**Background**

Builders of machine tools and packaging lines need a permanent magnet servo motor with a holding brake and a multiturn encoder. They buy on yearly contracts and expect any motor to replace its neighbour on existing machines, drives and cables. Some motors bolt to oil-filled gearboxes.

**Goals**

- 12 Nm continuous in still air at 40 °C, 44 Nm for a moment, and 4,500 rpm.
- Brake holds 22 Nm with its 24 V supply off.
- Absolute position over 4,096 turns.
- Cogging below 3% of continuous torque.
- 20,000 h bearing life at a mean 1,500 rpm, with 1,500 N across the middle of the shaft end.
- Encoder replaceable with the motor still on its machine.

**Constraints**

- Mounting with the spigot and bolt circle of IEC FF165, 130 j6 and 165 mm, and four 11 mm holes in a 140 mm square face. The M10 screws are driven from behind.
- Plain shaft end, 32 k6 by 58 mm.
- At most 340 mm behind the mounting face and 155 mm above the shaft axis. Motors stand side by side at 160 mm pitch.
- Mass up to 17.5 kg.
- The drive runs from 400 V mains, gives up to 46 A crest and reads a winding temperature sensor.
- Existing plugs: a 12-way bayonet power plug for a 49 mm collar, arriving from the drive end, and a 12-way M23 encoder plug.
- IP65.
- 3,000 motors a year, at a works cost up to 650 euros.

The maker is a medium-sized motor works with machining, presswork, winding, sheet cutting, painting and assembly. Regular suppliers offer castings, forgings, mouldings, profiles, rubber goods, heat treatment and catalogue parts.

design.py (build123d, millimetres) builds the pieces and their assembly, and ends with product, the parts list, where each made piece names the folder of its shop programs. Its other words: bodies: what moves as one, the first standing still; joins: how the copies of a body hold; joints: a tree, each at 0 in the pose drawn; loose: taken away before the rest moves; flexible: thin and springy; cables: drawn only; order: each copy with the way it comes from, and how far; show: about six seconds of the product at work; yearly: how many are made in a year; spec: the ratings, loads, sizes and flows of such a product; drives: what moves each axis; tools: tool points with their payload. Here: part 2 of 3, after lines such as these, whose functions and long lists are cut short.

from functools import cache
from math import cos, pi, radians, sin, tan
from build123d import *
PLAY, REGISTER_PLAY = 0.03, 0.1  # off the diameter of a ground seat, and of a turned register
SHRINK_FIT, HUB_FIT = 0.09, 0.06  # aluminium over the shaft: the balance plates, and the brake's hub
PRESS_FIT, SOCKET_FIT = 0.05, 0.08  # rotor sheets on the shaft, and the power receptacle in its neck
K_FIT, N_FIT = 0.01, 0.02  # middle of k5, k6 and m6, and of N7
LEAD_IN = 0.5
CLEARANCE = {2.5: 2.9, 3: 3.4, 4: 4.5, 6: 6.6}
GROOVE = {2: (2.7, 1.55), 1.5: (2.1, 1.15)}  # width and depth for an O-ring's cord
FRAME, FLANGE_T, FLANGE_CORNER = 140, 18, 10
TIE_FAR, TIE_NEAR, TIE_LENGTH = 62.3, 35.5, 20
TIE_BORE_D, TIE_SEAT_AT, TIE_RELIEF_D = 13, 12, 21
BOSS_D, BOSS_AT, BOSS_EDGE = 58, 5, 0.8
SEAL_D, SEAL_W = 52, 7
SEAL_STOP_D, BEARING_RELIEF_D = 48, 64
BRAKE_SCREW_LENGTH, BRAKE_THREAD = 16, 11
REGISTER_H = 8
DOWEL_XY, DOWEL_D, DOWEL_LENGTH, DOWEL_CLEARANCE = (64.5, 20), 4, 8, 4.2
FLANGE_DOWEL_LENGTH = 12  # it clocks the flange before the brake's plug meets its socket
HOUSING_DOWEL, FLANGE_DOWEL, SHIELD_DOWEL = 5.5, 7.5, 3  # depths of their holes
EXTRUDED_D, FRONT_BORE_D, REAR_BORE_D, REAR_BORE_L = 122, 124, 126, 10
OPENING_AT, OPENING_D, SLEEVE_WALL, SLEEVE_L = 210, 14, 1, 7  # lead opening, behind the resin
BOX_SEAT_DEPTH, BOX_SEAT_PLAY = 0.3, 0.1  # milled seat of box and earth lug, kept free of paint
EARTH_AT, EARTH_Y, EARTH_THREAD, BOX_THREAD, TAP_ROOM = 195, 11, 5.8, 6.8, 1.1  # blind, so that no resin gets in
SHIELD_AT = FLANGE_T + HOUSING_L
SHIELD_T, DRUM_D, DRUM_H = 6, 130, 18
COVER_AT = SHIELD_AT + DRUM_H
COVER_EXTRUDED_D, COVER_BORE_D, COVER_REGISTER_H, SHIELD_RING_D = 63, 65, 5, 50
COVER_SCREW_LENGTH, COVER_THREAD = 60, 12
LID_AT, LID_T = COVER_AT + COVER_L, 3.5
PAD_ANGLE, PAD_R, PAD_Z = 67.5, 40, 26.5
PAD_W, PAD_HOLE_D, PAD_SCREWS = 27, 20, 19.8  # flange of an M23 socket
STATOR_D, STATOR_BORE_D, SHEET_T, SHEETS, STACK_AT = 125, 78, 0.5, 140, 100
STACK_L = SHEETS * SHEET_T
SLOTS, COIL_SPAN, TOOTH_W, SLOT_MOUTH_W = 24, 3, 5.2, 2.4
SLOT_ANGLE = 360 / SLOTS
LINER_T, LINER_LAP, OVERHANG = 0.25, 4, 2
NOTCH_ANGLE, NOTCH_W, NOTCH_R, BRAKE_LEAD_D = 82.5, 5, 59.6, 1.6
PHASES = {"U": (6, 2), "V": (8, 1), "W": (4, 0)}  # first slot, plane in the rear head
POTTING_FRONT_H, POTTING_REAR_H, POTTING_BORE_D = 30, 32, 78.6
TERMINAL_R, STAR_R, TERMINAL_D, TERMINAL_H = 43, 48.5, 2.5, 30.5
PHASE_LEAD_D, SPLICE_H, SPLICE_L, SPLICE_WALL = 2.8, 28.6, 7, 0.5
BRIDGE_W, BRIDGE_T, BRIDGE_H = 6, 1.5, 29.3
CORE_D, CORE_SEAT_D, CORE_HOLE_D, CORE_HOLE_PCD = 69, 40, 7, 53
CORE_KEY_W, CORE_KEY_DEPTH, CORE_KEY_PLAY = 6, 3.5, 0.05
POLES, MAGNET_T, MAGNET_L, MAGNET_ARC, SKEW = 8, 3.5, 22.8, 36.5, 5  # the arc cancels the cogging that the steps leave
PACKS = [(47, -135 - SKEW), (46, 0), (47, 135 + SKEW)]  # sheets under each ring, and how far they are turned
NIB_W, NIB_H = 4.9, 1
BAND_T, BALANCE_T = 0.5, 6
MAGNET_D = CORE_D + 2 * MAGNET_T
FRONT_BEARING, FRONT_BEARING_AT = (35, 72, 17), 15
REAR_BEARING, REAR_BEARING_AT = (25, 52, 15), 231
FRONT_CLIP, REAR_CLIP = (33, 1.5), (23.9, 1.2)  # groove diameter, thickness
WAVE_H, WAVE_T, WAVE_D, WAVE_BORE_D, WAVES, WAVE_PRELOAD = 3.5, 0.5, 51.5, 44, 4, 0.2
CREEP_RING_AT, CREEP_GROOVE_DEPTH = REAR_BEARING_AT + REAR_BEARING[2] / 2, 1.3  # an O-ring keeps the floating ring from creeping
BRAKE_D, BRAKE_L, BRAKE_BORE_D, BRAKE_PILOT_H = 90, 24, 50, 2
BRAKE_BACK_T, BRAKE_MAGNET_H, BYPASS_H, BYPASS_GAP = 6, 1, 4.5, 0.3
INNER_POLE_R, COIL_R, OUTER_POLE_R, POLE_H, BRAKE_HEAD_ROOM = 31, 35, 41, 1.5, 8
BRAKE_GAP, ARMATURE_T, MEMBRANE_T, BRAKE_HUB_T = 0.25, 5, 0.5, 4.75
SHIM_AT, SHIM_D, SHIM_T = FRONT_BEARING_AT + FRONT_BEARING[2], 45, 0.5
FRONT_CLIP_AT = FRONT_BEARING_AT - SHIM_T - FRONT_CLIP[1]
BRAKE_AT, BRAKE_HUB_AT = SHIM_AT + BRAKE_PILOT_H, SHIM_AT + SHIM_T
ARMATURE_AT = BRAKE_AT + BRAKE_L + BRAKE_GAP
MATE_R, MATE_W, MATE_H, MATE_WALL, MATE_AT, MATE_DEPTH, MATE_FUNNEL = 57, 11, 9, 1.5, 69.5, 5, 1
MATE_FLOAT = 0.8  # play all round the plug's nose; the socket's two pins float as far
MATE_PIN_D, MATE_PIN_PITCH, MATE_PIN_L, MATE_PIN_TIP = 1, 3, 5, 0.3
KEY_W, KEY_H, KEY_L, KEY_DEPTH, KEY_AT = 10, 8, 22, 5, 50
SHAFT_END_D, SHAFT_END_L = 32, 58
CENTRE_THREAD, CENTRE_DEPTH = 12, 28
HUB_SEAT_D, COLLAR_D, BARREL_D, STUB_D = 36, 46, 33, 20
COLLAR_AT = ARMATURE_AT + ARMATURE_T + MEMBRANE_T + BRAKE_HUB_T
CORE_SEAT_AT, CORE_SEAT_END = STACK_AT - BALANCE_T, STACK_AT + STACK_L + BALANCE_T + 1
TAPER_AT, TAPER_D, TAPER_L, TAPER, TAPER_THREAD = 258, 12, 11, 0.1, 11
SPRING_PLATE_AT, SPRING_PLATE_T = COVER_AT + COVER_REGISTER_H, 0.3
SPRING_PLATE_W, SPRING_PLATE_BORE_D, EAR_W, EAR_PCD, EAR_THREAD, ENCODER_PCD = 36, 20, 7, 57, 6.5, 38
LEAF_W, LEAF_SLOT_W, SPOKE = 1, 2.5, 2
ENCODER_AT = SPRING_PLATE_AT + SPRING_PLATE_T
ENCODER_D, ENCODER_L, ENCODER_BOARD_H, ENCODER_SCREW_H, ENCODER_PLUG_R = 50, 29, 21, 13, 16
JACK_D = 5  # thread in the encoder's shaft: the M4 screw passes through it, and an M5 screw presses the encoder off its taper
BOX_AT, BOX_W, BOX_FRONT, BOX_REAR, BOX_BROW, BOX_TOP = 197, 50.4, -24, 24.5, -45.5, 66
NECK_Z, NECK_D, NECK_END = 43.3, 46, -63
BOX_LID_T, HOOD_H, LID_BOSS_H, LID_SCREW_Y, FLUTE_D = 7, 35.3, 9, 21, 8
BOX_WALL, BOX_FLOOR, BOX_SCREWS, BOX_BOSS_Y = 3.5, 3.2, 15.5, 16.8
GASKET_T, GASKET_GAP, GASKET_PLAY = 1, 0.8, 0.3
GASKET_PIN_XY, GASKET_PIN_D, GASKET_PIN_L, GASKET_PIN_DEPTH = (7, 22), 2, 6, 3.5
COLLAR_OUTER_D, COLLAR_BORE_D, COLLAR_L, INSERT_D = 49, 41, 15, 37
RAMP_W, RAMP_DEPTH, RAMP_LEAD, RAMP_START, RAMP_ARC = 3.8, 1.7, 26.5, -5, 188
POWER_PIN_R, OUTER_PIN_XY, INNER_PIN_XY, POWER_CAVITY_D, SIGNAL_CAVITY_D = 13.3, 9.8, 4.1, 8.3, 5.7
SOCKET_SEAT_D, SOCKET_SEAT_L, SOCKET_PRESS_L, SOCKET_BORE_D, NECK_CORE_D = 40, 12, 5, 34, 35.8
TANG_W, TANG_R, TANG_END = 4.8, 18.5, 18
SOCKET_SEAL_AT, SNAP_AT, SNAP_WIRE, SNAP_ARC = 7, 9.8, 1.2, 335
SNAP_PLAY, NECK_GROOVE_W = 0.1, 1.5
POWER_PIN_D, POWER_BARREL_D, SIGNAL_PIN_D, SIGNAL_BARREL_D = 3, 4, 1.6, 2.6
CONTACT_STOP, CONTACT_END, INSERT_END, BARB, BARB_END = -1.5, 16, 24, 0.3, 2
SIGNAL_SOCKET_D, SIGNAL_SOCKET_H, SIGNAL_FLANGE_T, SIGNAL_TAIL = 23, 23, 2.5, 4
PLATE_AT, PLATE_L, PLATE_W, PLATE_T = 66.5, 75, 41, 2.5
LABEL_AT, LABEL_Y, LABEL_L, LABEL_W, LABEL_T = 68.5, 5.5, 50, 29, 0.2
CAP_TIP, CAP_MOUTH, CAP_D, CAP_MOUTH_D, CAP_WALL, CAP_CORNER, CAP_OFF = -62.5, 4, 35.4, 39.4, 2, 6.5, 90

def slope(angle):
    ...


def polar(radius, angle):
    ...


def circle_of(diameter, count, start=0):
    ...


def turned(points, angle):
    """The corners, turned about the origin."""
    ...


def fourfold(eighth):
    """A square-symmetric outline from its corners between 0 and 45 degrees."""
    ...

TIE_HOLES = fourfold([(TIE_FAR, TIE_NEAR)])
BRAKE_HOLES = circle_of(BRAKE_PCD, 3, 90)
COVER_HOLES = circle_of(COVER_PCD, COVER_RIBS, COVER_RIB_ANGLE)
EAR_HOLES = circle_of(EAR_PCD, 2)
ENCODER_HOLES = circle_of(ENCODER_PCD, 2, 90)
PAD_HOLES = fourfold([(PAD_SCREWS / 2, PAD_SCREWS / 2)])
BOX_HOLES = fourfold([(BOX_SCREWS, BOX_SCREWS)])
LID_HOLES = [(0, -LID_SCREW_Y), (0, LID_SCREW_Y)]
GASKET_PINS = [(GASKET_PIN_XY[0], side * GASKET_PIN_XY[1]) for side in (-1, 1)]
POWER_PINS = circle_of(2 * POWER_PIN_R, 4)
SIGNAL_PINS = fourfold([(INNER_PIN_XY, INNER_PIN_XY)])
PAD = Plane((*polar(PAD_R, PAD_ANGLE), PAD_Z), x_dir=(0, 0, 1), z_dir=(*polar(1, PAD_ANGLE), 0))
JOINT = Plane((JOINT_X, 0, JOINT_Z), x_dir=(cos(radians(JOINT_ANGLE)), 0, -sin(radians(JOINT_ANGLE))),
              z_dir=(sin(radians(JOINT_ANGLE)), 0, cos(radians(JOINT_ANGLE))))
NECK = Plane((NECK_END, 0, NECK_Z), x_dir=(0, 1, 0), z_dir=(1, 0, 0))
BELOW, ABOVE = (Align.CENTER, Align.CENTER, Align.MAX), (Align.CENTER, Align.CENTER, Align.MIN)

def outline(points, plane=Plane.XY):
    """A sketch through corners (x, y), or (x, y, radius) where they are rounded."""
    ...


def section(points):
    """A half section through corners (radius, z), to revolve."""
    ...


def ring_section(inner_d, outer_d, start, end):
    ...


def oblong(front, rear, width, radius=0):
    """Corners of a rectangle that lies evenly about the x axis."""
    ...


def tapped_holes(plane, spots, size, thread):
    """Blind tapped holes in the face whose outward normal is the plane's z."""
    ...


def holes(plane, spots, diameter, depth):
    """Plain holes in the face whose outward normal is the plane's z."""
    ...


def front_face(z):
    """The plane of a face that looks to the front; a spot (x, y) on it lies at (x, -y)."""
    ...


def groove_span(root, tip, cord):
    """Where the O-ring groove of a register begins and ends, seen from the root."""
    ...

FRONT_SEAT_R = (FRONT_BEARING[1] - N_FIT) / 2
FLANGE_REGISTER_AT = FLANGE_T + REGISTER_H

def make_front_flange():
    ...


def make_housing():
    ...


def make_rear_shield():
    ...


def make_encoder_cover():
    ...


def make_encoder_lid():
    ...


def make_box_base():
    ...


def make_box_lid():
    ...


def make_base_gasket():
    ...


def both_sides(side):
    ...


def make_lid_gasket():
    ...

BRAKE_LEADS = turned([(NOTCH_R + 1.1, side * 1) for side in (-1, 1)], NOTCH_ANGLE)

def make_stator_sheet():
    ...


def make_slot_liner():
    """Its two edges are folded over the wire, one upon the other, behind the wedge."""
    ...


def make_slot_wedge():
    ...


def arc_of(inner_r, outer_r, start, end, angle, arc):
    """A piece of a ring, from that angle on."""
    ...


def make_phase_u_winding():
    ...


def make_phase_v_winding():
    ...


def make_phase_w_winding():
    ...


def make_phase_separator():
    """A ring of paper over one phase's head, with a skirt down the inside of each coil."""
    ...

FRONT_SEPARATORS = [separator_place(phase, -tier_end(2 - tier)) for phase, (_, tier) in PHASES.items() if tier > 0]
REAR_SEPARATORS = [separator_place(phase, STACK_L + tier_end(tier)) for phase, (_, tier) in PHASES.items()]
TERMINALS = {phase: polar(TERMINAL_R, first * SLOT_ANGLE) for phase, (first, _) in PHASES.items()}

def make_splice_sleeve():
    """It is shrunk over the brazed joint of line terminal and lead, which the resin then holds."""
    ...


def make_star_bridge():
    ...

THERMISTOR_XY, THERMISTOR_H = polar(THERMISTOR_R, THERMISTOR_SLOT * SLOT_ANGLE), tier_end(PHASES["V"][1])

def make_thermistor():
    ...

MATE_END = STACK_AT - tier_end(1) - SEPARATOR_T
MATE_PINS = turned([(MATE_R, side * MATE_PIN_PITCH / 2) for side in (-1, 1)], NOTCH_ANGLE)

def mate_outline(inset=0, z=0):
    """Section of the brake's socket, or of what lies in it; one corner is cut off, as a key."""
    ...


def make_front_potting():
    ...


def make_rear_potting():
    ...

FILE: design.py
def make_brake_socket():
    """The potting mandrel, which sits on the flange's dowel, holds it in place."""
    floor = MATE_DEPTH + 1
    with BuildPart() as socket:
        extrude(mate_outline(), MATE_END - MATE_AT, dir=(0, 0, 1))
        extrude(mate_outline(MATE_WALL), floor, dir=(0, 0, 1), mode=Mode.SUBTRACT)
        loft([mate_outline(MATE_WALL - MATE_FUNNEL), mate_outline(MATE_WALL, MATE_FUNNEL)], mode=Mode.SUBTRACT)
        # The two floating pins, in the middle of their play
        with Locations((0, 0, floor)), Locations(*MATE_PINS):
            Cylinder(MATE_PIN_D / 2, MATE_PIN_L, align=BELOW)
        chamfer(socket.edges().filter_by(GeomType.CIRCLE).group_by(Axis.Z)[0], MATE_PIN_TIP)
    return socket.part


# Shaft and rotor

SEAT_D = FRONT_BEARING[0] + K_FIT
TAIL_D = REAR_BEARING[0] + K_FIT
SEAL_TRACK_D = FRONT_BEARING[0] - PLAY
REAR_CLIP_AT = REAR_BEARING_AT + REAR_BEARING[2]
SHAFT_END = TAPER_AT + TAPER_L
TAPER_END_D = TAPER_D - TAPER * TAPER_L
# Diameter, from, to
SHAFT_STEPS = [
    (SHAFT_END_D + K_FIT, -SHAFT_END_L, 0), (SEAL_TRACK_D, 0, FRONT_BEARING_AT - 1), (SEAT_D, FRONT_BEARING_AT - 1, BRAKE_HUB_AT + LEAD_IN),
    (HUB_SEAT_D + HUB_FIT, BRAKE_HUB_AT + LEAD_IN, COLLAR_AT), (COLLAR_D, COLLAR_AT, CORE_SEAT_AT),
    (CORE_SEAT_D + PRESS_FIT, CORE_SEAT_AT, CORE_SEAT_END), (BARREL_D, CORE_SEAT_END, REAR_BEARING_AT),
    (TAIL_D, REAR_BEARING_AT, REAR_CLIP_AT + 3.5), (STUB_D, REAR_CLIP_AT + 3.5, TAPER_AT - 1)]
SHAFT_GROOVES = [(FRONT_CLIP[0], FRONT_CLIP_AT, FRONT_CLIP_AT + FRONT_CLIP[1] + 0.1),
                 (REAR_CLIP[0], REAR_CLIP_AT, REAR_CLIP_AT + REAR_CLIP[1] + 0.1)]
TAPER_LINE = [(TAPER_D / 2 + TAPER / 2, TAPER_AT - 1), (TAPER_END_D / 2, SHAFT_END)]
CORE_KEY_AT, CORE_KEY_FLOOR = STACK_AT + STACK_L / 2, CORE_SEAT_D / 2 - CORE_KEY_DEPTH
CENTRE_SINK_D, TAPER_SINK_D = 16, 6


def shaft_profile():
    """Corners (radius, z) from the drive end to the encoder's taper, with a lead-in where each seat begins."""
    corners = []
    for d, start, end in SHAFT_STEPS:
        r, lead = d / 2, 1 if start <= 0 else LEAD_IN
        front = [(r - lead, start), (r, start + lead)] if d != SEAT_D and start <= COLLAR_AT else [(r, start)]
        if corners and len(front) == 2 and r - lead < corners[-1][0] + 0.1:
            front = front[1:]
        rear = [(r, end - LEAD_IN), (r - LEAD_IN, end)] if start >= COLLAR_AT else [(r, end)]
        corners += front + rear
    return corners + TAPER_LINE


def make_shaft():
    with BuildPart() as shaft:
        revolve(section([(0, -SHAFT_END_L), *shaft_profile(), (0, SHAFT_END)]), Axis.Z)
        for d, start, end in SHAFT_GROOVES:
            revolve(ring_section(d, COLLAR_D, start, end), Axis.Z, mode=Mode.SUBTRACT)
        # Centre hole, and the thread for the encoder's screw
        tapped_holes(front_face(-SHAFT_END_L), [(0, 0)], CENTRE_THREAD, CENTRE_DEPTH)
        tapped_holes(Plane.XY.offset(SHAFT_END), [(0, 0)], 4, TAPER_THREAD)
        for z, way, d in ((-SHAFT_END_L, 1, CENTRE_SINK_D), (SHAFT_END, -1, TAPER_SINK_D)):
            revolve(section([(0, z), (d / 2, z), (0, z + way * d / 2 / slope(30))]), Axis.Z, mode=Mode.SUBTRACT)
        # Keyways to DIN 6885 for the brake and the rotor sheets
        with BuildSketch(Plane.YZ.offset(HUB_SEAT_D / 2 - KEY_DEPTH)):
            with Locations((0, KEY_AT)):
                SlotOverall(KEY_L, KEY_W, rotation=90)
        extrude(amount=KEY_H, mode=Mode.SUBTRACT)
        with BuildSketch(Plane.YZ.offset(CORE_KEY_FLOOR)):
            with Locations((0, CORE_KEY_AT)):
                SlotOverall(STACK_L, CORE_KEY_W, rotation=90)
        extrude(amount=KEY_H, mode=Mode.SUBTRACT)
    return shaft.part


CORE_HOLES = circle_of(CORE_HOLE_PCD, POLES, 180 / POLES)
CORE_KEYWAYS = [turned(oblong(CORE_SEAT_D / 2 - 2, CORE_KEY_FLOOR + CORE_KEY_W + 0.3, CORE_KEY_W + CORE_KEY_PLAY), -angle) for _, angle in PACKS]
NIBS = [turned(oblong(CORE_D / 2 - 1, CORE_D / 2 + NIB_H, NIB_W), (k + 0.5) * 360 / POLES) for k in range(POLES)]


def rotor_sheet_sketch():
    """Nibs locate the magnets. Each pack of sheets sits on the key by another of the three keyways, which gives the skew."""
    with BuildSketch() as sketch:
        Circle(CORE_D / 2)
        for nib in NIBS:
            add(outline(nib))
        Circle(CORE_SEAT_D / 2, mode=Mode.SUBTRACT)
        for keyway in CORE_KEYWAYS:
            add(outline(keyway), mode=Mode.SUBTRACT)
    return sketch.sketch


def make_rotor_sheet():
    with BuildPart() as sheet:
        extrude(rotor_sheet_sketch(), SHEET_T, dir=(0, 0, 1))
        holes(Plane.XY.offset(SHEET_T), CORE_HOLES, CORE_HOLE_D, SHEET_T)
    return sheet.part


BALANCE_BORE_D = CORE_SEAT_D + PRESS_FIT - SHRINK_FIT


def make_balance_plate():
    with BuildPart() as plate:
        revolve(ring_section(BALANCE_BORE_D, MAGNET_D, 0, BALANCE_T), Axis.Z)
        chamfer(plate.edges().filter_by(GeomType.CIRCLE), LEAD_IN)
    return plate.part


def make_magnet():
    with BuildPart() as magnet:
        arc_of(CORE_D / 2, MAGNET_D / 2, 0, MAGNET_L, -MAGNET_ARC / 2, MAGNET_ARC)
    return magnet.part


def make_rotor_band():
    with BuildPart() as band:
        revolve(ring_section(MAGNET_D, MAGNET_D + 2 * BAND_T, -2, STACK_L + 2), Axis.Z)
    return band.part


def parallel_key(width, height, length):
    """DIN 6885 A"""
    with BuildPart() as key:
        with BuildSketch(Plane.YZ):
            SlotOverall(length, width, rotation=90)
        extrude(amount=height)
    return key.part


def make_key():
    return parallel_key(KEY_W, KEY_H, KEY_L)


def make_rotor_key():
    return parallel_key(CORE_KEY_W, CORE_KEY_W, STACK_L)


CAP_BORE_D = CAP_D - 2 * CAP_WALL


def cap_inside():
    """Corners (radius, z) of the cap's inside: it grips the shaft's end and flares over the shoulder."""
    return [(0, CAP_TIP + CAP_WALL), (CAP_BORE_D / 2, CAP_TIP + CAP_WALL, CAP_CORNER - CAP_WALL), (CAP_BORE_D / 2 + 0.5, -7, 12),
            (CAP_MOUTH_D / 2 - CAP_WALL - 0.1, 0, 6), (CAP_MOUTH_D / 2 - CAP_WALL, CAP_MOUTH), (0, CAP_MOUTH)]


def make_shaft_cap():
    with BuildPart() as cap:
        revolve(section([(0, CAP_TIP - 1.3), (1.2, CAP_TIP - 1.3, 1), (3, CAP_TIP, 1.5), (CAP_D / 2, CAP_TIP, CAP_CORNER),
                         (CAP_D / 2 + 0.5, -7.5, 12), (CAP_MOUTH_D / 2 - 0.1, -0.5, 8), (CAP_MOUTH_D / 2, CAP_MOUTH),
                         (0, CAP_MOUTH)]), Axis.Z)
        revolve(section(cap_inside()), Axis.Z, mode=Mode.SUBTRACT)
    return cap.part


# Bearings, clips and seals

def bearing_sizes(sizes):
    """Radius of the ball track, radius of a ball, and half the width."""
    bore, outside, width = sizes
    return (bore + outside) / 4, round(0.15 * (outside - bore), 1), width / 2


def bearing_inner(sizes):
    """The inner ring with its nine balls."""
    track, ball, middle = bearing_sizes(sizes)
    with BuildPart() as ring:
        revolve(ring_section(sizes[0], 2 * track - 1.2 * ball, 0, sizes[2]), Axis.Z)
        chamfer(ring.edges().filter_by(GeomType.CIRCLE).group_by(SortBy.RADIUS)[0], 0.6)
        with Locations((0, 0, middle)), PolarLocations(track, 9, 20):
            Sphere(ball - 0.02, rotation=(0, 0, 90))
    return ring.part


def bearing_outer(sizes):
    """The outer ring with its raceway and both seals."""
    track, ball, middle = bearing_sizes(sizes)
    with BuildPart() as ring:
        revolve(ring_section(2 * track + 1.2 * ball, sizes[1], 0, sizes[2]), Axis.Z)
        chamfer(ring.edges().filter_by(GeomType.CIRCLE).group_by(SortBy.RADIUS)[-1], 0.6)
        with Locations((0, 0, middle)):
            Torus(track, ball, mode=Mode.SUBTRACT)
        for z in (0.6, sizes[2] - 1.4):
            revolve(ring_section(2 * track - 1.2 * ball + 0.2, 2 * track + 1.2 * ball, z, z + 0.8), Axis.Z)
    return ring.part


def make_front_bearing_inner():
    return bearing_inner(FRONT_BEARING)


def make_front_bearing_outer():
    return bearing_outer(FRONT_BEARING)


def make_rear_bearing_inner():
    return bearing_inner(REAR_BEARING)


def make_rear_bearing_outer():
    return bearing_outer(REAR_BEARING)


def circlip(groove_d, thickness, back, lug):
    with BuildPart() as clip:
        with BuildSketch():
            with Locations((0, -back / 4)):
                Circle(groove_d / 2 + back * 0.75)
            with Locations((0, (groove_d + lug) / 2 - 1)):
                RectangleRounded(2 * lug + 2, lug + 1, 2)
            Circle(groove_d / 2, mode=Mode.SUBTRACT)
            with Locations((0, groove_d / 2)):
                Rectangle(2, 3 * lug, mode=Mode.SUBTRACT)
            with Locations(*[(side * (lug / 2 + 1), (groove_d + lug) / 2 - 0.5) for side in (-1, 1)]):
                Circle(1, mode=Mode.SUBTRACT)
        extrude(amount=thickness)
    return clip.part


def make_front_circlip():
    return circlip(*FRONT_CLIP, 3.9, 5.6)


def make_rear_circlip():
    return circlip(*REAR_CLIP, 3, 4.4)


def make_wave_spring():
    # It is squeezed by 1.4 and drawn only a little higher than its room
    steps = 8 * WAVES
    rise = WAVE_H + WAVE_PRELOAD - WAVE_T
    heights = [rise * (1 - cos(2 * pi * WAVES * k / steps)) / 2 for k in range(steps + 1)]
    sections = [Rot(0, 0, 360 * k / steps) * ring_section(WAVE_BORE_D, WAVE_D, z, z + WAVE_T) for k, z in enumerate(heights)]
    with BuildPart() as spring:
        loft(sections[:steps // 2 + 1], ruled=True)
        loft(sections[steps // 2:], ruled=True)
    return spring.part


SEAL_CASE_T, GARTER_R, GARTER_Z, GARTER_D = 1.2, 20.3, 1.6, 1.8
SEAL_CASE_R = (SEAL_D + SHRINK_FIT) / 2  # sold 0.13 to 0.23 larger than its seat


def make_seal_case():
    r = SEAL_CASE_R
    with BuildPart() as case:
        revolve(section([(r - SEAL_CASE_T, 0), (r, 0), (r, SEAL_W, 0.8), (GARTER_R, SEAL_W), (GARTER_R, SEAL_W - 1),
                         (r - SEAL_CASE_T, SEAL_W - 1)]), Axis.Z)
    return case.part


def make_seal_lip():
    """Its open side looks outward, toward the oil of a gearbox."""
    r, wall = SEAL_TRACK_D / 2, SEAL_CASE_R - SEAL_CASE_T
    seat = GARTER_R - GARTER_D / 2
    with BuildPart() as lip:
        revolve(section([(r + 0.8, 0.3), (seat, 0.3), (seat, 3), (GARTER_R, SEAL_W - 2), (wall - 0.6, SEAL_W - 2), (wall - 0.4, 0.8),
                         (wall, 0.8), (wall, SEAL_W - 1), (GARTER_R, SEAL_W - 1), (GARTER_R, SEAL_W), (r + 1.5, SEAL_W),
                         (r + 1, 4), (r - 0.2, GARTER_Z)]), Axis.Z)
    return lip.part


def make_seal_spring():
    with BuildPart() as spring:
        Torus(GARTER_R, GARTER_D / 2)
    return spring.part


def o_ring(bore, cord):
    with BuildPart() as ring:
        Torus((bore + cord) / 2, cord / 2)
    return ring.part


def make_flange_o_ring():
    return o_ring(FRONT_BORE_D - 4, 2)


def make_shield_o_ring():
    return o_ring(REAR_BORE_D - 4, 2)


def make_cover_o_ring():
    return o_ring(COVER_BORE_D - 3, 1.5)


def make_bearing_o_ring():
    return o_ring(REAR_BEARING[1], 1.5)


def make_power_o_ring():
    return o_ring(SOCKET_SEAT_D - 3, 1.5)


def make_signal_o_ring():
    return o_ring(PAD_HOLE_D + 1, 1.5)


# Brake: the magnet is the only link between its two poles. It drives 1.5 T through pole faces of 1050 mm2, which pull
# with 980 N each and hold 22 Nm at a friction of 0.32; the coil turns that flux aside into the bypass gap

OUTER_POLE_Z = BRAKE_BACK_T + BRAKE_MAGNET_H
COIL_Z = OUTER_POLE_Z + BYPASS_H
PLUG_ARM, PLUG_ARM_H = turned(oblong(BRAKE_D / 2 - 0.8, MATE_R, MATE_W - 2), NOTCH_ANGLE), BRAKE_L - COIL_Z - 3


def make_brake_field_body():
    """The inner pole, with the back plate and the pilot that clamps the bearing's outer ring."""
    with BuildPart() as body:
        revolve(ring_section(BRAKE_BORE_D, BRAKE_D, 0, BRAKE_BACK_T), Axis.Z)
        revolve(ring_section(BRAKE_BORE_D, 2 * INNER_POLE_R, BRAKE_BACK_T, BRAKE_L), Axis.Z)
        revolve(ring_section(BEARING_RELIEF_D, 2 * FRONT_SEAT_R - PLAY, -BRAKE_PILOT_H, 0), Axis.Z)
        holes(Plane.XY.offset(BRAKE_BACK_T), BRAKE_HOLES, CLEARANCE[4], BRAKE_BACK_T)
    return body.part


def make_brake_magnet():
    """Magnetised along the shaft."""
    with BuildPart() as magnet:
        revolve(ring_section(2 * COIL_R, BRAKE_D, BRAKE_BACK_T, OUTER_POLE_Z), Axis.Z)
        holes(Plane.XY.offset(OUTER_POLE_Z), BRAKE_HOLES, BRAKE_HEAD_ROOM, BRAKE_MAGNET_H)
    return magnet.part


def make_brake_outer_pole():
    neck_r, r, floor = INNER_POLE_R + BYPASS_GAP, BRAKE_D / 2, BRAKE_L - POLE_H
    with BuildPart() as pole:
        revolve(section([(neck_r, OUTER_POLE_Z), (r, OUTER_POLE_Z), (r, BRAKE_L), (OUTER_POLE_R, BRAKE_L), (OUTER_POLE_R, floor),
                         (COIL_R, floor), (COIL_R, COIL_Z), (neck_r, COIL_Z)]), Axis.Z)
        holes(Plane.XY.offset(BRAKE_L), BRAKE_HOLES, BRAKE_HEAD_ROOM, BRAKE_L - OUTER_POLE_Z)
        extrude(outline(PLUG_ARM, Plane.XY.offset(COIL_Z)), PLUG_ARM_H, dir=(0, 0, 1), mode=Mode.SUBTRACT)
    return pole.part


def make_brake_coil():
    with BuildPart() as coil:
        revolve(ring_section(2 * INNER_POLE_R, 2 * COIL_R, COIL_Z, BRAKE_L - 0.5), Axis.Z)
    return coil.part


def make_brake_plug():
    """Its arm is bonded into a seat in the outer pole, and encloses the coil's two wires on their way past the armature."""
    shoulder, tip = MATE_AT - 0.5 - BRAKE_AT, MATE_AT + MATE_DEPTH - BRAKE_AT
    with BuildPart() as plug:
        extrude(outline(PLUG_ARM, Plane.XY.offset(COIL_Z)), PLUG_ARM_H, dir=(0, 0, 1))
        extrude(mate_outline(1, COIL_Z), shoulder - COIL_Z, dir=(0, 0, 1))
        # The nose stands clear of the socket's walls, and its two contacts gather the pins
        extrude(mate_outline(MATE_WALL + MATE_FLOAT, shoulder), tip - shoulder, dir=(0, 0, 1))
        holes(Plane.XY.offset(tip), MATE_PINS, MATE_PIN_D, MATE_PIN_L)
        chamfer(plug.edges().group_by(Axis.Z)[-1], LEAD_IN)
    return plug.part


def make_brake_armature():
    with BuildPart() as armature:
        revolve(ring_section(BRAKE_BORE_D, BRAKE_D, 0, ARMATURE_T), Axis.Z)
    return armature.part


def make_brake_spring():
    with BuildPart() as spring:
        revolve(ring_section(BRAKE_BORE_D + 8, BRAKE_D - 8, 0, MEMBRANE_T), Axis.Z)
    return spring.part


def make_brake_shim():  # DIN 988
    with BuildPart() as shim:
        revolve(ring_section(FRONT_BEARING[0] + 0.1, SHIM_D, 0, SHIM_T), Axis.Z)
    return shim.part


def make_brake_hub():
    """It is shrunk on against the shaft's collar, over a tight key."""
    length, neck_r = COLLAR_AT - BRAKE_HUB_AT, BRAKE_BORE_D / 2 - 1
    with BuildPart() as hub:
        revolve(section([(HUB_SEAT_D / 2, 0), (neck_r - 2, 0), (neck_r, 2), (neck_r, length - BRAKE_HUB_T),
                         (BRAKE_D / 2 - 4, length - BRAKE_HUB_T), (BRAKE_D / 2 - 4, length), (HUB_SEAT_D / 2 + LEAD_IN, length),
                         (HUB_SEAT_D / 2, length - LEAD_IN)]), Axis.Z)
        extrude(outline(oblong(0, HUB_SEAT_D / 2 + KEY_H - KEY_DEPTH + 0.3, KEY_W)), length, dir=(0, 0, 1), mode=Mode.SUBTRACT)
        # Clearance for the armature's rivets
        holes(Plane.XY.offset(length), circle_of(BRAKE_D - 20, 3, 60), 8, BRAKE_HUB_T)
    return hub.part


# Encoder

def spring_plate_outlines():
    """The outside, and the four slots that leave a leaf along each side of a stiff frame."""
    side, ear = SPRING_PLATE_W / 2, EAR_W / 2
    leaf, frame, eye = side - LEAF_W, side - LEAF_W - LEAF_SLOT_W, ENCODER_PCD / 2 - ear
    half = both_sides([(ear, ENCODER_PCD / 2 + ear, 3), (ear, side, 1), (side, side, 3), (side, ear, 1), (EAR_PCD / 2 + ear, ear, 3)])
    slot = both_sides([(frame, frame - SPOKE, 0.5), (leaf, leaf - SPOKE, 0.5), (leaf, ear, 0.5), (eye, ear, 0.5)])
    return half + turned(half, 180), [turned(slot, 90 * k) for k in range(4)]


def make_spring_plate():
    """Two leaves carry the ears and two the encoder. They bend for run-out and growth, and take torque along their length."""
    outside, slots = spring_plate_outlines()
    with BuildPart() as plate:
        with BuildSketch():
            add(outline(outside))
            for slot in slots:
                add(outline(slot), mode=Mode.SUBTRACT)
            Circle(SPRING_PLATE_BORE_D / 2, mode=Mode.SUBTRACT)
            with Locations(*EAR_HOLES, *ENCODER_HOLES):
                Circle(CLEARANCE[3] / 2, mode=Mode.SUBTRACT)
        extrude(amount=SPRING_PLATE_T)
    return plate.part


def make_encoder_body():
    r = ENCODER_D / 2
    with BuildPart() as body:
        revolve(section([(9, 1), (r, 1), (r, ENCODER_BOARD_H), (r - 2, ENCODER_BOARD_H), (r - 2, ENCODER_SCREW_H),
                         (9, ENCODER_SCREW_H)]), Axis.Z)
        with Locations(*ENCODER_HOLES):
            Cylinder(3.5, 1, align=ABOVE)
        tapped_holes(front_face(0), ENCODER_HOLES, 3, 7)
    return body.part


def make_encoder_shaft():
    """Hollow, with a 1:10 taper, the seat of the central screw, the jacking thread under it, and the code disc."""
    end = SHAFT_END + 0.5 - ENCODER_AT
    taper_r = lambda z: (TAPER_D - TAPER * (ENCODER_AT + z - TAPER_AT)) / 2
    disc = ENCODER_BOARD_H - 4
    with BuildPart() as shaft:
        revolve(section([(taper_r(0), 0), (8.95, 0), (8.95, disc), (20, disc), (20, disc + 1), (4, disc + 1), (4, ENCODER_SCREW_H),
                         (JACK_D / 2, ENCODER_SCREW_H), (JACK_D / 2, end), (taper_r(end), end)]), Axis.Z)
    return shaft.part


SOCKET_FLOOR = ENCODER_BOARD_H + 2.6
PLUG_KEY = turned(oblong(ENCODER_PLUG_R - 3.5, ENCODER_PLUG_R, 3), PAD_ANGLE)


def plug_outline(grown):
    return turned(oblong(ENCODER_PLUG_R - 2.5 - grown, ENCODER_PLUG_R + 2.5 + grown, 14 + 2 * grown), PAD_ANGLE)


def make_encoder_board():
    """With its signal chip, turn counter, memory and keyed socket."""
    top = ENCODER_BOARD_H + 1.6
    with BuildPart() as board:
        revolve(ring_section(10, ENCODER_D - 2, ENCODER_BOARD_H, top), Axis.Z)
        for angle, length, width in ((160, 10, 10), (250, 7, 7), (340, 5, 4)):
            with Locations(Pos(*polar(14, angle), top) * Rot(0, 0, angle)):
                Box(length, width, 1.5, align=ABOVE)
        extrude(outline(plug_outline(1.5), Plane.XY.offset(top)), ENCODER_L - top, dir=(0, 0, 1))
        for corners in (plug_outline(0), PLUG_KEY):
            extrude(outline(corners, Plane.XY.offset(SOCKET_FLOOR)), ENCODER_L, dir=(0, 0, 1), mode=Mode.SUBTRACT)
    return board.part


def make_encoder_cap():
    r = ENCODER_D / 2
    with BuildPart() as cap:
        revolve(section([(r - 1, ENCODER_BOARD_H), (r, ENCODER_BOARD_H), (r, ENCODER_L, 1), (5, ENCODER_L), (5, ENCODER_L - 1),
                         (r - 1, ENCODER_L - 1)]), Axis.Z)
        extrude(outline(plug_outline(1.7), Plane.XY.offset(ENCODER_L - 1)), 1, dir=(0, 0, 1), mode=Mode.SUBTRACT)
    return cap.part


PLUG_TOP, PLUG_GRIP = ENCODER_L + 6.5, 0.02


def make_encoder_plug():
    with BuildPart() as plug:
        for corners in (plug_outline(PLUG_GRIP), PLUG_KEY):
            extrude(outline(corners, Plane.XY.offset(SOCKET_FLOOR)), PLUG_TOP - SOCKET_FLOOR, dir=(0, 0, 1))
    return plug.part


# Receptacles

SPIGOT_END = SOCKET_SEAT_L - 0.2


def make_power_shell():
    r, front, land_r = COLLAR_OUTER_D / 2, -COLLAR_L, (SOCKET_SEAT_D + SOCKET_FIT) / 2
    spigot_r, (seal_w, seal_depth) = (SOCKET_SEAT_D - REGISTER_PLAY) / 2, GROOVE[1.5]
    with BuildPart() as shell:
        # The tang clocks it in the neck before its land is pressed in
        extrude(outline(turned(oblong(0, TANG_R, TANG_W), 270), Plane.XY.offset(SPIGOT_END)), TANG_END - SPIGOT_END, dir=(0, 0, 1))
        holes(Plane.XY.offset(TANG_END), [(0, 0)], SOCKET_BORE_D, TANG_END)
        chamfer(shell.edges().group_by(Axis.Z)[-1].filter_by(Axis.Y), LEAD_IN)
        revolve(section([(COLLAR_BORE_D / 2, front), (r - 0.4, front), (r, front + 0.4), (r, -0.6), (r - 0.6, 0), (land_r, 0),
                         (land_r, SOCKET_PRESS_L), (spigot_r, SOCKET_PRESS_L + LEAD_IN), (spigot_r, SPIGOT_END - LEAD_IN),
                         (spigot_r - LEAD_IN, SPIGOT_END), (SOCKET_BORE_D / 2, SPIGOT_END), (SOCKET_BORE_D / 2, -2),
                         (COLLAR_BORE_D / 2, -2)]), Axis.Z)
        # Grooves for the O-ring, and for the snap ring, which sinks right in on its way through the neck
        for depth, near, far in ((seal_depth, SOCKET_SEAL_AT - seal_w / 2, SOCKET_SEAL_AT + seal_w / 2),
                                 (SNAP_WIRE + SNAP_PLAY, SNAP_AT - SNAP_WIRE / 2 - SNAP_PLAY, SNAP_AT + SNAP_WIRE / 2)):
            revolve(ring_section(SOCKET_SEAT_D - 2 * depth, COLLAR_OUTER_D, near, far), Axis.Z, mode=Mode.SUBTRACT)
        # Bayonet ramps, each with a round end
        start = front - RAMP_W / 2 - 0.5
        height = RAMP_LEAD * RAMP_ARC / 360
        with BuildPart(mode=Mode.PRIVATE) as ramp:
            sweep(ring_section(2 * (r - RAMP_DEPTH), 2 * r + 2, start - RAMP_W / 2, start + RAMP_W / 2),
                  Edge.make_helix(RAMP_LEAD, height, r, (0, 0, start)), is_frenet=True)
        for k in range(3):
            angle = RAMP_START + 120 * k
            add(Rot(0, 0, angle) * ramp.part, mode=Mode.SUBTRACT)
            end = Plane((*polar(r + 1, angle + RAMP_ARC), start + height), z_dir=(*polar(1, angle + RAMP_ARC), 0))
            holes(end, [(0, 0)], RAMP_W + 0.4, RAMP_DEPTH + 1.2)
        # Coding keyways
        for angle, width in ((90, 6), (205, 3), (240, 3), (310, 4), (355, 4)):
            extrude(outline(turned(oblong(0, COLLAR_BORE_D / 2 + 1, width), angle), Plane.XY.offset(front)), COLLAR_L - 4,
                    dir=(0, 0, 1), mode=Mode.SUBTRACT)
    return shell.part


def make_power_snap_ring():
    with BuildPart() as ring:
        with BuildSketch(Plane.XZ):
            with Locations((SOCKET_SEAT_D / 2, 0)):
                Circle(SNAP_WIRE / 2)
        revolve(axis=Axis.Z, revolution_arc=SNAP_ARC)
    return ring.part

def make_power_insert():
    face = 1 - COLLAR_L
    with BuildPart() as insert:
        revolve(section([(0, face), (INSERT_D / 2, face, 0.6), (INSERT_D / 2, face + 4), (COLLAR_BORE_D / 2, face + 4),
                         (COLLAR_BORE_D / 2, -2), (SOCKET_BORE_D / 2, -2), (SOCKET_BORE_D / 2, INSERT_END), (0, INSERT_END)]), Axis.Z)
        holes(front_face(face), POWER_PINS, POWER_CAVITY_D, 11)
        holes(front_face(face), SIGNAL_PINS + fourfold([(OUTER_PIN_XY, OUTER_PIN_XY)]), SIGNAL_CAVITY_D, 11)
        # One cavity has a flat, as a key
        with Locations((2.6 - OUTER_PIN_XY, -OUTER_PIN_XY, face)):
            Box(1.6, SIGNAL_CAVITY_D, 11, align=ABOVE)
        # Each contact goes in from behind, up to a shoulder, and its barb snaps into a recess
        for spots, pin_d, barrel_d in ((POWER_PINS, POWER_PIN_D, POWER_BARREL_D), (SIGNAL_PINS, SIGNAL_PIN_D, SIGNAL_BARREL_D)):
            holes(Plane.XY.offset(INSERT_END), spots, pin_d, INSERT_END + COLLAR_L)
            holes(Plane.XY.offset(INSERT_END), spots, barrel_d, INSERT_END - CONTACT_STOP)
            holes(Plane.XY.offset(BARB_END), spots, barrel_d + 2 * BARB, BARB_END)
    return insert.part


def contact(pin_d, barrel_d, tip):
    """It is crimped to its lead outside the box."""
    r = barrel_d / 2
    with BuildPart() as pin:
        revolve(section([(0, tip), (pin_d / 2, tip, pin_d * 0.4), (pin_d / 2, CONTACT_STOP), (r, CONTACT_STOP), (r, 0), (r + BARB, BARB_END),
                         (r, BARB_END), (r, CONTACT_END), (0, CONTACT_END)]), Axis.Z)
    return pin.part


def make_power_contact():
    return contact(POWER_PIN_D, POWER_BARREL_D, 2.5 - COLLAR_L)


def make_signal_contact():
    return contact(SIGNAL_PIN_D, SIGNAL_BARREL_D, 7.5 - COLLAR_L)


def make_signal_shell():
    r, bore_r, groove_r = SIGNAL_SOCKET_D / 2, PAD_HOLE_D / 2 - 1.5, PAD_HOLE_D / 2 + 0.25
    with BuildPart() as shell:
        with BuildSketch():
            RectangleRounded(PAD_W - 1, PAD_W - 1, 3)
        extrude(amount=SIGNAL_FLANGE_T)
        revolve(section([(0, -SIGNAL_TAIL), (PAD_HOLE_D / 2 - 0.5, -SIGNAL_TAIL), (PAD_HOLE_D / 2 - 0.1, 0.5 - SIGNAL_TAIL),
                         (PAD_HOLE_D / 2 - 0.1, 1), (r - 0.8, 1), (r - 0.8, 8), (r, 8), (r, SIGNAL_SOCKET_H), (0, SIGNAL_SOCKET_H)]), Axis.Z)
        holes(Plane.XY.offset(SIGNAL_SOCKET_H), [(0, 0)], 2 * bore_r, SIGNAL_SOCKET_H + SIGNAL_TAIL)
        holes(Plane.XY.offset(SIGNAL_SOCKET_H), [(0, 0)], SIGNAL_SOCKET_D - 3, 12)
        revolve(ring_section(2 * groove_r, 2 * groove_r + 2 * GROOVE[1.5][0] - 0.2, 0, GROOVE[1.5][1]), Axis.Z, mode=Mode.SUBTRACT)
        holes(Plane.XY.offset(SIGNAL_FLANGE_T), PAD_HOLES, CLEARANCE[2.5], SIGNAL_FLANGE_T)
        # Teeth on the rim keep the plug from turning
        with Locations((0, 0, SIGNAL_SOCKET_H)), PolarLocations(r, 8):
            Box(4, 2, 1, align=BELOW, mode=Mode.SUBTRACT)
    return shell.part


def make_signal_insert():
    with BuildPart() as insert:
        revolve(ring_section(0, PAD_HOLE_D - 3, -SIGNAL_TAIL, SIGNAL_SOCKET_H - 12), Axis.Z)
        with Locations((0, 0, SIGNAL_SOCKET_H - 12)), Locations(*circle_of(12, 9), *circle_of(4.6, 3)):
            Cylinder(0.5, 7, align=ABOVE)
    return insert.part


def make_lead_sleeve():
    with BuildPart() as sleeve:
        revolve(ring_section(OPENING_D - 2 * SLEEVE_WALL, OPENING_D - 0.1, -SLEEVE_L, 0), Axis.Z)
    return sleeve.part


LUG_T, LUG_REACH, LUG_H, LOCK_WASHER_T = 0.8, 6.5, 9, 0.5


def make_earth_washer():  # DIN 6798 A
    with BuildPart() as washer:
        revolve(ring_section(4.3, 8, 0, LOCK_WASHER_T), Axis.Z)
        with PolarLocations(4, 11):
            Box(1.8, 0.4, LOCK_WASHER_T, align=ABOVE, mode=Mode.SUBTRACT)
    return washer.part


def make_earth_lug():
    with BuildPart() as lug:
        with BuildSketch():
            Circle(4)
            with Locations((0, LUG_REACH / 2)):
                Rectangle(4, LUG_REACH)
            Circle(2.15, mode=Mode.SUBTRACT)
        extrude(amount=LUG_T)
        with Locations((0, LUG_REACH)):
            Cylinder(2.1, LUG_H, align=ABOVE)
    return lug.part


# Plate and label, without their print

PLATE = oblong(-PLATE_L / 2, PLATE_L / 2, PLATE_W, 1.5)
LABEL = oblong(-LABEL_L / 2, LABEL_L / 2, LABEL_W, 2)


def make_rating_plate():
    with BuildPart() as plate:
        extrude(outline(PLATE), PLATE_T, dir=(0, 0, 1))
    return plate.part


def make_label():
    with BuildPart() as label:
        extrude(outline(LABEL), LABEL_T, dir=(0, 0, 1))
    return label.part


# Screws and dowels

def cap_screw(size, length):
    """ISO 4762"""
    head_d, key = {2.5: (4.5, 2), 3: (5.5, 2.5), 4: (7, 3), 6: (10, 5)}[size]
    r, edge = size / 2, size / 10
    with BuildPart() as screw:
        revolve(section([(0, -length), (r - edge, -length), (r, edge - length), (r, 0), (head_d / 2, 0), (head_d / 2, size - edge),
                         (head_d / 2 - edge, size), (0, size)]), Axis.Z)
        with BuildSketch(Plane.XY.offset(size)):
            RegularPolygon(key / 2, 6, major_radius=False)
        extrude(amount=-0.55 * size, mode=Mode.SUBTRACT)
    return screw.part


def make_shield_screw():
    return cap_screw(6, TIE_LENGTH)


def make_brake_screw():
    return cap_screw(4, BRAKE_SCREW_LENGTH)


def make_box_screw():
    return cap_screw(4, 10)


def make_box_lid_screw():
    return cap_screw(4, 16)


def make_earth_screw():
    return cap_screw(4, 6)


def make_encoder_screw():
    return cap_screw(4, 12)


def make_spring_plate_screw():
    return cap_screw(3, 6)


def make_receptacle_screw():
    return cap_screw(2.5, 8)


def make_cover_screw():
    """DIN 7985"""
    with BuildPart() as screw:
        revolve(section([(0, -COVER_SCREW_LENGTH), (1.6, -COVER_SCREW_LENGTH), (2, 0.5 - COVER_SCREW_LENGTH), (2, 0), (4, 0),
                         (4, 3.1, 1.8), (0, 3.1)]), Axis.Z)
        with BuildSketch(Plane.XY.offset(3.1)):
            Rectangle(4.2, 0.9)
            Rectangle(0.9, 4.2)
        extrude(amount=-1.8, mode=Mode.SUBTRACT)
    return screw.part


def dowel_pin(diameter, length):
    """ISO 2338"""
    with BuildPart() as pin:
        Cylinder((diameter + K_FIT) / 2, length, align=ABOVE)
        chamfer(pin.edges().filter_by(GeomType.CIRCLE), diameter / 10)
    return pin.part


def make_dowel():
    return dowel_pin(DOWEL_D, DOWEL_LENGTH)


def make_flange_dowel():
    return dowel_pin(DOWEL_D, FLANGE_DOWEL_LENGTH)


def make_gasket_pin():
    return dowel_pin(GASKET_PIN_D, GASKET_PIN_L)


# Places in the product

AXIS = Plane((0, 0, FRAME / 2), x_dir=(0, 1, 0), z_dir=(1, 0, 0)).location
BOX = Pos(BOX_AT, 0, FRAME)
EARTH = Pos(EARTH_AT, EARTH_Y, FRAME - BOX_SEAT_DEPTH) * Rot(0, 0, 180)
POWER_SOCKET = BOX * NECK.location
BOX_LID = BOX * JOINT.offset(GASKET_GAP).location
SIGNAL_SOCKET = AXIS * Pos(0, 0, COVER_AT) * PAD.location
SQUEEZE = (GASKET_T - GASKET_GAP) / 2
TO_FRONT = Rot(180, 0, 0)


def at(distance, spot=(0, 0), angle=0):
    """A place on the shaft's axis, or beside it."""
    return AXIS * Pos(*spot, distance) * Rot(0, 0, angle)


def groove_at(root, tip, cord):
    return sum(groove_span(root, tip, cord)) / 2


SHEET_TURNS = [angle for count, angle in PACKS for _ in range(count)]
PACK_MIDDLES = [(sum(count for count, _ in PACKS[:k]) + PACKS[k][0] / 2) * SHEET_T for k in range(len(PACKS))]
MAGNET_PLACES = [(STACK_AT + middle - MAGNET_L / 2, angle + pole * 360 / POLES)
                 for middle, (_, angle) in zip(PACK_MIDDLES, PACKS) for pole in range(POLES)]

if __name__ == "__main__":
    stator_sheet, rotor_sheet, magnet = make_stator_sheet(), make_rotor_sheet(), make_magnet()
    liner, wedge, separator, splice_sleeve = make_slot_liner(), make_slot_wedge(), make_phase_separator(), make_splice_sleeve()
    balance_plate, shim, gasket_pin = make_balance_plate(), make_brake_shim(), make_gasket_pin()
    shield_screw, brake_screw, cover_screw = make_shield_screw(), make_brake_screw(), make_cover_screw()
    box_screw, lid_screw, plate_screw = make_box_screw(), make_box_lid_screw(), make_spring_plate_screw()
    receptacle_screw, cover_o_ring = make_receptacle_screw(), make_cover_o_ring()
    power_contact, signal_contact = make_power_contact(), make_signal_contact()
    assembly = Compound(children=[
        at(FLANGE_T) * make_housing(),  # Housing-1
        at(0) * make_front_flange(),  # Front flange-1
        at(SHIELD_AT) * make_rear_shield(),  # Rear shield-1
        at(COVER_AT) * make_encoder_cover(),  # Encoder cover-1
        at(LID_AT) * make_encoder_lid(),  # Encoder lid-1
        *[at(TIE_SEAT_AT, spot) * TO_FRONT * shield_screw for spot in TIE_HOLES],  # Shield screw
        *[at(SHIELD_AT + SHIELD_T, spot) * shield_screw for spot in TIE_HOLES],  # Shield screw
        *[at(LID_AT + LID_T, spot) * cover_screw for spot in COVER_HOLES],  # Cover screw
        at(FLANGE_T + HOUSING_DOWEL - FLANGE_DOWEL_LENGTH, DOWEL_XY) * make_flange_dowel(),  # Flange dowel-1
        at(SHIELD_AT - HOUSING_DOWEL, DOWEL_XY) * make_dowel(),  # Dowel-1
        at(groove_at(FLANGE_T, FLANGE_REGISTER_AT, 2)) * make_flange_o_ring(),  # Flange O-ring-1
        at(SHIELD_AT + groove_at(0, -REGISTER_H, 2)) * make_shield_o_ring(),  # Shield O-ring-1
        at(COVER_AT + groove_at(0, COVER_REGISTER_H, 1.5)) * cover_o_ring,  # Cover O-ring-1
        at(LID_AT + groove_at(0, -COVER_REGISTER_H, 1.5)) * cover_o_ring,  # Cover O-ring-2
        *[at(STACK_AT + k * SHEET_T) * stator_sheet for k in range(SHEETS)],  # Stator sheet
        *[at(STACK_AT - OVERHANG, angle=k * SLOT_ANGLE) * liner for k in range(SLOTS)],  # Slot liner
        *[at(STACK_AT - OVERHANG, angle=k * SLOT_ANGLE) * wedge for k in range(SLOTS)],  # Slot wedge
        at(STACK_AT) * make_phase_u_winding(),  # Phase U winding-1
        at(STACK_AT) * make_phase_v_winding(),  # Phase V winding-1
        at(STACK_AT) * make_phase_w_winding(),  # Phase W winding-1
        *[at(STACK_AT) * place * separator for place in FRONT_SEPARATORS + REAR_SEPARATORS],  # Phase separator
        *[at(STACK_AT + STACK_L + SPLICE_H, spot) * splice_sleeve for spot in TERMINALS.values()],  # Splice sleeve
        at(MATE_AT) * make_brake_socket(),  # Brake socket-1
        at(STACK_AT + STACK_L + BRIDGE_H) * make_star_bridge(),  # Star bridge-1
        at(STACK_AT + STACK_L + THERMISTOR_H, THERMISTOR_XY) * make_thermistor(),  # Thermistor-1
        at(STACK_AT) * make_front_potting(),  # Front potting-1
        at(STACK_AT) * make_rear_potting(),  # Rear potting-1
        at(0) * make_shaft(),  # Shaft-1
        at(CORE_KEY_AT, (CORE_KEY_FLOOR, 0)) * make_rotor_key(),  # Rotor key-1
        *[at(STACK_AT + k * SHEET_T, angle=angle) * rotor_sheet for k, angle in enumerate(SHEET_TURNS)],  # Rotor sheet
        *[at(distance) * balance_plate for distance in (CORE_SEAT_AT, STACK_AT + STACK_L)],  # Balance plate
        *[at(distance, angle=angle) * magnet for distance, angle in MAGNET_PLACES],  # Magnet
        at(STACK_AT) * make_rotor_band(),  # Rotor band-1
        at(0) * make_shaft_cap(),  # Shaft cap-1
        at(FRONT_BEARING_AT) * make_front_bearing_inner(),  # Front bearing inner-1
        at(FRONT_BEARING_AT) * make_front_bearing_outer(),  # Front bearing outer-1
        at(REAR_BEARING_AT) * make_rear_bearing_inner(),  # Rear bearing inner-1
        at(REAR_BEARING_AT) * make_rear_bearing_outer(),  # Rear bearing outer-1
        at(FRONT_CLIP_AT) * make_front_circlip(),  # Front circlip-1
        at(REAR_CLIP_AT) * make_rear_circlip(),  # Rear circlip-1
        at(REAR_CLIP_AT - WAVE_PRELOAD) * make_wave_spring(),  # Wave spring-1
        at(CREEP_RING_AT) * make_bearing_o_ring(),  # Bearing O-ring-1
        at(BOSS_AT) * make_seal_case(),  # Seal case-1
        at(BOSS_AT) * make_seal_lip(),  # Seal lip-1
        at(BOSS_AT + GARTER_Z) * make_seal_spring(),  # Seal spring-1
        at(BRAKE_AT) * make_brake_field_body(),  # Brake field body-1
        at(BRAKE_AT) * make_brake_magnet(),  # Brake magnet-1
        at(BRAKE_AT) * make_brake_outer_pole(),  # Brake outer pole-1
        at(BRAKE_AT) * make_brake_coil(),  # Brake coil-1
        at(BRAKE_AT) * make_brake_plug(),  # Brake plug-1
        at(ARMATURE_AT) * make_brake_armature(),  # Brake armature-1
        at(ARMATURE_AT + ARMATURE_T) * make_brake_spring(),  # Brake spring-1
        at(BRAKE_HUB_AT) * make_brake_hub(),  # Brake hub-1
        *[at(distance) * shim for distance in (SHIM_AT, FRONT_BEARING_AT - SHIM_T)],  # Brake shim
        at(KEY_AT, (HUB_SEAT_D / 2 - KEY_DEPTH, 0)) * make_key(),  # Key-1
        *[at(BRAKE_AT + BRAKE_BACK_T, spot) * brake_screw for spot in BRAKE_HOLES],  # Brake screw
        at(SPRING_PLATE_AT) * make_spring_plate(),  # Spring plate-1
        *[at(SPRING_PLATE_AT, spot) * TO_FRONT * plate_screw for spot in ENCODER_HOLES],  # Spring plate screw
        *[at(ENCODER_AT, spot) * plate_screw for spot in EAR_HOLES],  # Spring plate screw
        at(ENCODER_AT) * make_encoder_body(),  # Encoder body-1
        at(ENCODER_AT) * make_encoder_shaft(),  # Encoder shaft-1
        at(ENCODER_AT) * make_encoder_board(),  # Encoder board-1
        at(ENCODER_AT) * make_encoder_cap(),  # Encoder cap-1
        at(ENCODER_AT) * make_encoder_plug(),  # Encoder plug-1
        at(ENCODER_AT + ENCODER_SCREW_H) * make_encoder_screw(),  # Encoder screw-1
        SIGNAL_SOCKET * make_signal_shell(),  # Signal shell-1
        SIGNAL_SOCKET * make_signal_insert(),  # Signal insert-1
        SIGNAL_SOCKET * Pos(0, 0, 0.75) * make_signal_o_ring(),  # Signal O-ring-1
        *[SIGNAL_SOCKET * Pos(*spot, SIGNAL_FLANGE_T) * receptacle_screw for spot in PAD_HOLES],  # Receptacle screw
        BOX * Pos(0, 0, -SQUEEZE) * make_base_gasket(),  # Base gasket-1
        BOX * make_box_base(),  # Box base-1
        *[BOX * Pos(*spot, GASKET_GAP + BOX_FLOOR) * box_screw for spot in BOX_HOLES],  # Box screw
        *[BOX * JOINT.location * Pos(*spot, -GASKET_PIN_DEPTH) * gasket_pin for spot in GASKET_PINS],  # Gasket pin
        BOX * JOINT.offset(-SQUEEZE).location * make_lid_gasket(),  # Lid gasket-1
        BOX_LID * make_box_lid(),  # Box lid-1
        *[BOX_LID * Pos(*spot, LID_BOSS_H) * lid_screw for spot in LID_HOLES],  # Box lid screw
        EARTH * make_earth_washer(),  # Earth washer-1
        EARTH * Pos(0, 0, LOCK_WASHER_T) * make_earth_lug(),  # Earth lug-1
        EARTH * Pos(0, 0, LOCK_WASHER_T + LUG_T) * make_earth_screw(),  # Earth screw-1
        Pos(OPENING_AT, 0, FRAME - BOX_SEAT_DEPTH) * make_lead_sleeve(),  # Lead sleeve-1
        POWER_SOCKET * make_power_shell(),  # Power shell-1
        POWER_SOCKET * make_power_insert(),  # Power insert-1
        *[POWER_SOCKET * Pos(*spot) * power_contact for spot in POWER_PINS],  # Power contact
        *[POWER_SOCKET * Pos(*spot) * signal_contact for spot in SIGNAL_PINS],  # Signal contact
        POWER_SOCKET * Pos(0, 0, SOCKET_SEAL_AT) * make_power_o_ring(),  # Power O-ring-1
        POWER_SOCKET * Pos(0, 0, SNAP_AT) * make_power_snap_ring(),  # Power snap ring-1
        Pos(PLATE_AT, -FRAME / 2, FRAME / 2) * Rot(90, 0, 0) * make_rating_plate(),  # Rating plate-1
        Pos(LABEL_AT, LABEL_Y, FRAME) * make_label(),  # Label-1
    ])


def copies(piece, count, first=1):
    return [f"{piece}-{k}" for k in range(first, first + count)]


def made(folder, material, finish):
    return {"folder": folder, "material": material, "finish": finish}


def bought(name, finish, material, grams, **more):
    return {"bought": name, "finish": finish, "material": material, "grams": grams, **more}


def put(names, way, travel):
    return {"put": [names] if isinstance(names, str) else names, "from": list(way), "travel": travel}


def in_place(names, how):
    return {"put": [names] if isinstance(names, str) else names, "in_place": how}


def radial(angle):
    return (0, *polar(1, angle))


def lead(d, finish, *way):
    """A wire through places (x, y, z, direction) on the fixed body."""
    return {"d": d, "finish": finish, "through": [["stator", [x, y, z], list(direction)] for x, y, z, direction in way]}


BLACK = "black paint"
FRONT, REAR, UP, DOWN = (-1, 0, 0), (1, 0, 0), (0, 0, 1), (0, 0, -1)
BRAKE_FIELD = "permanent magnet holding brake 22 Nm, 24 V DC 0.71 A: field body"
BRAKE_ROTOR = "armature set with hub for a holding brake of 22 Nm"
ENCODER = "optical multiturn encoder 50 mm, 512 sine periods, 4096 turns, 8 V 0.1 A, taper shaft with M5 jacking thread"
POWER_RECEPTACLE = "bayonet power receptacle 12-way, 4 x 630 V 50 A and 8 signal cavities"
SIGNAL_RECEPTACLE = "M23 flange receptacle 12-way"
SHAFT_SEAL = "radial shaft seal DIN 3760 B 35x52x7 FKM"
WINDING = "enamelled copper wire 1.12 mm class H, 4 x 42 turns"
WAVE_SPRING = "wave spring washer 51.5x44x0.5 for a 6205, 4.9 high when free, 150 N at 3.5"
RESIN = "epoxy potting resin, class F"
STATOR_SHEETS, ROTOR_SHEETS = copies("Stator sheet", SHEETS), copies("Rotor sheet", SHEETS)
MAGNETS, WINDINGS = copies("Magnet", len(MAGNET_PLACES)), [f"Phase {phase} winding-1" for phase in PHASES]
LINERS, WEDGES = copies("Slot liner", SLOTS), copies("Slot wedge", SLOTS)
ENCODER_PARTS = ["Encoder body-1", "Encoder shaft-1", "Encoder board-1", "Encoder cap-1"]
BRAKE_PARTS = ["Brake field body-1", "Brake magnet-1", "Brake outer pole-1", "Brake coil-1", "Brake plug-1"]
CONTACTS = copies("Power contact", len(POWER_PINS)) + copies("Signal contact", len(SIGNAL_PINS))
FRONT_PAPERS = copies("Phase separator", len(FRONT_SEPARATORS))
REAR_PAPERS = copies("Phase separator", len(REAR_SEPARATORS), len(FRONT_SEPARATORS) + 1)
SPLICES, LID_PINS = copies("Splice sleeve", len(PHASES)), copies("Gasket pin", len(GASKET_PINS))

AXIS_Z, PIN_Z = FRAME / 2, FRAME + NECK_Z
RESIN_AT = STACK_AT + STACK_L + POTTING_REAR_H
SPLICE_END_AT = STACK_AT + STACK_L + SPLICE_H + SPLICE_L


def from_terminal(phase):
    y, z = TERMINALS[phase]
    return [(x, y, AXIS_Z + z, REAR) for x in (STACK_AT + STACK_L + TERMINAL_H, SPLICE_END_AT)]


def through_opening(x, y):
    """Straight up through the lead opening, x and y off its middle."""
    return [(OPENING_AT + x, y, z, UP) for z in (FRAME - SLEEVE_L - 1.5, FRAME + GASKET_GAP + BOX_FLOOR + 1)]


def to_contact(y, z):
    """Into the insert's rear face, y and z off its middle."""
    return [(BOX_AT + NECK_END + depth, y, PIN_Z + z, FRONT) for depth in (INSERT_END + 3, CONTACT_END)]


def outer_phase_lead(phase, side, finish):
    y, z = TERMINALS[phase]
    return lead(PHASE_LEAD_D, finish, *from_terminal(phase), (SPLICE_END_AT + 9, y - side * 6.5, AXIS_Z + z + 6.5, (0, -side * 0.7, 0.7)),
                *through_opening(2, side * 3.4), (OPENING_AT - 14, side * 8, PIN_Z - 6, (-0.85, side * 0.15, 0.5)),
                *to_contact(side * POWER_PIN_R, 0))


def brake_lead(k, finish):
    (y, z), side = BRAKE_LEADS[k], 1 - 2 * k
    return lead(BRAKE_LEAD_D, finish, (MATE_END, y, AXIS_Z + z, REAR), (RESIN_AT, y, AXIS_Z + z, REAR),
                (RESIN_AT + 7 + side, y - 1.5, AXIS_Z + z - 4, (0.3, -1, -0.5)), *through_opening(-2 + side, 2 + side),
                (OPENING_AT - 22, -2, PIN_Z + side * INNER_PIN_XY - 3, (-1, -0.1, 0.35)), *to_contact(-INNER_PIN_XY, side * INNER_PIN_XY))


def thermistor_lead(side):
    y, z = THERMISTOR_XY[0] + side * 0.8, AXIS_Z + THERMISTOR_XY[1]
    return lead(1.2, "white plastic", (RESIN_AT, y, z, REAR), (RESIN_AT + 4.5, y - 4, z + 4, (0, -0.8, 0.6)),
                *through_opening(-3.5, -2 + side), (OPENING_AT - 24, 2, PIN_Z + side * INNER_PIN_XY - 3, (-1, 0.1, 0.35)),
                *to_contact(INNER_PIN_XY, side * INNER_PIN_XY))
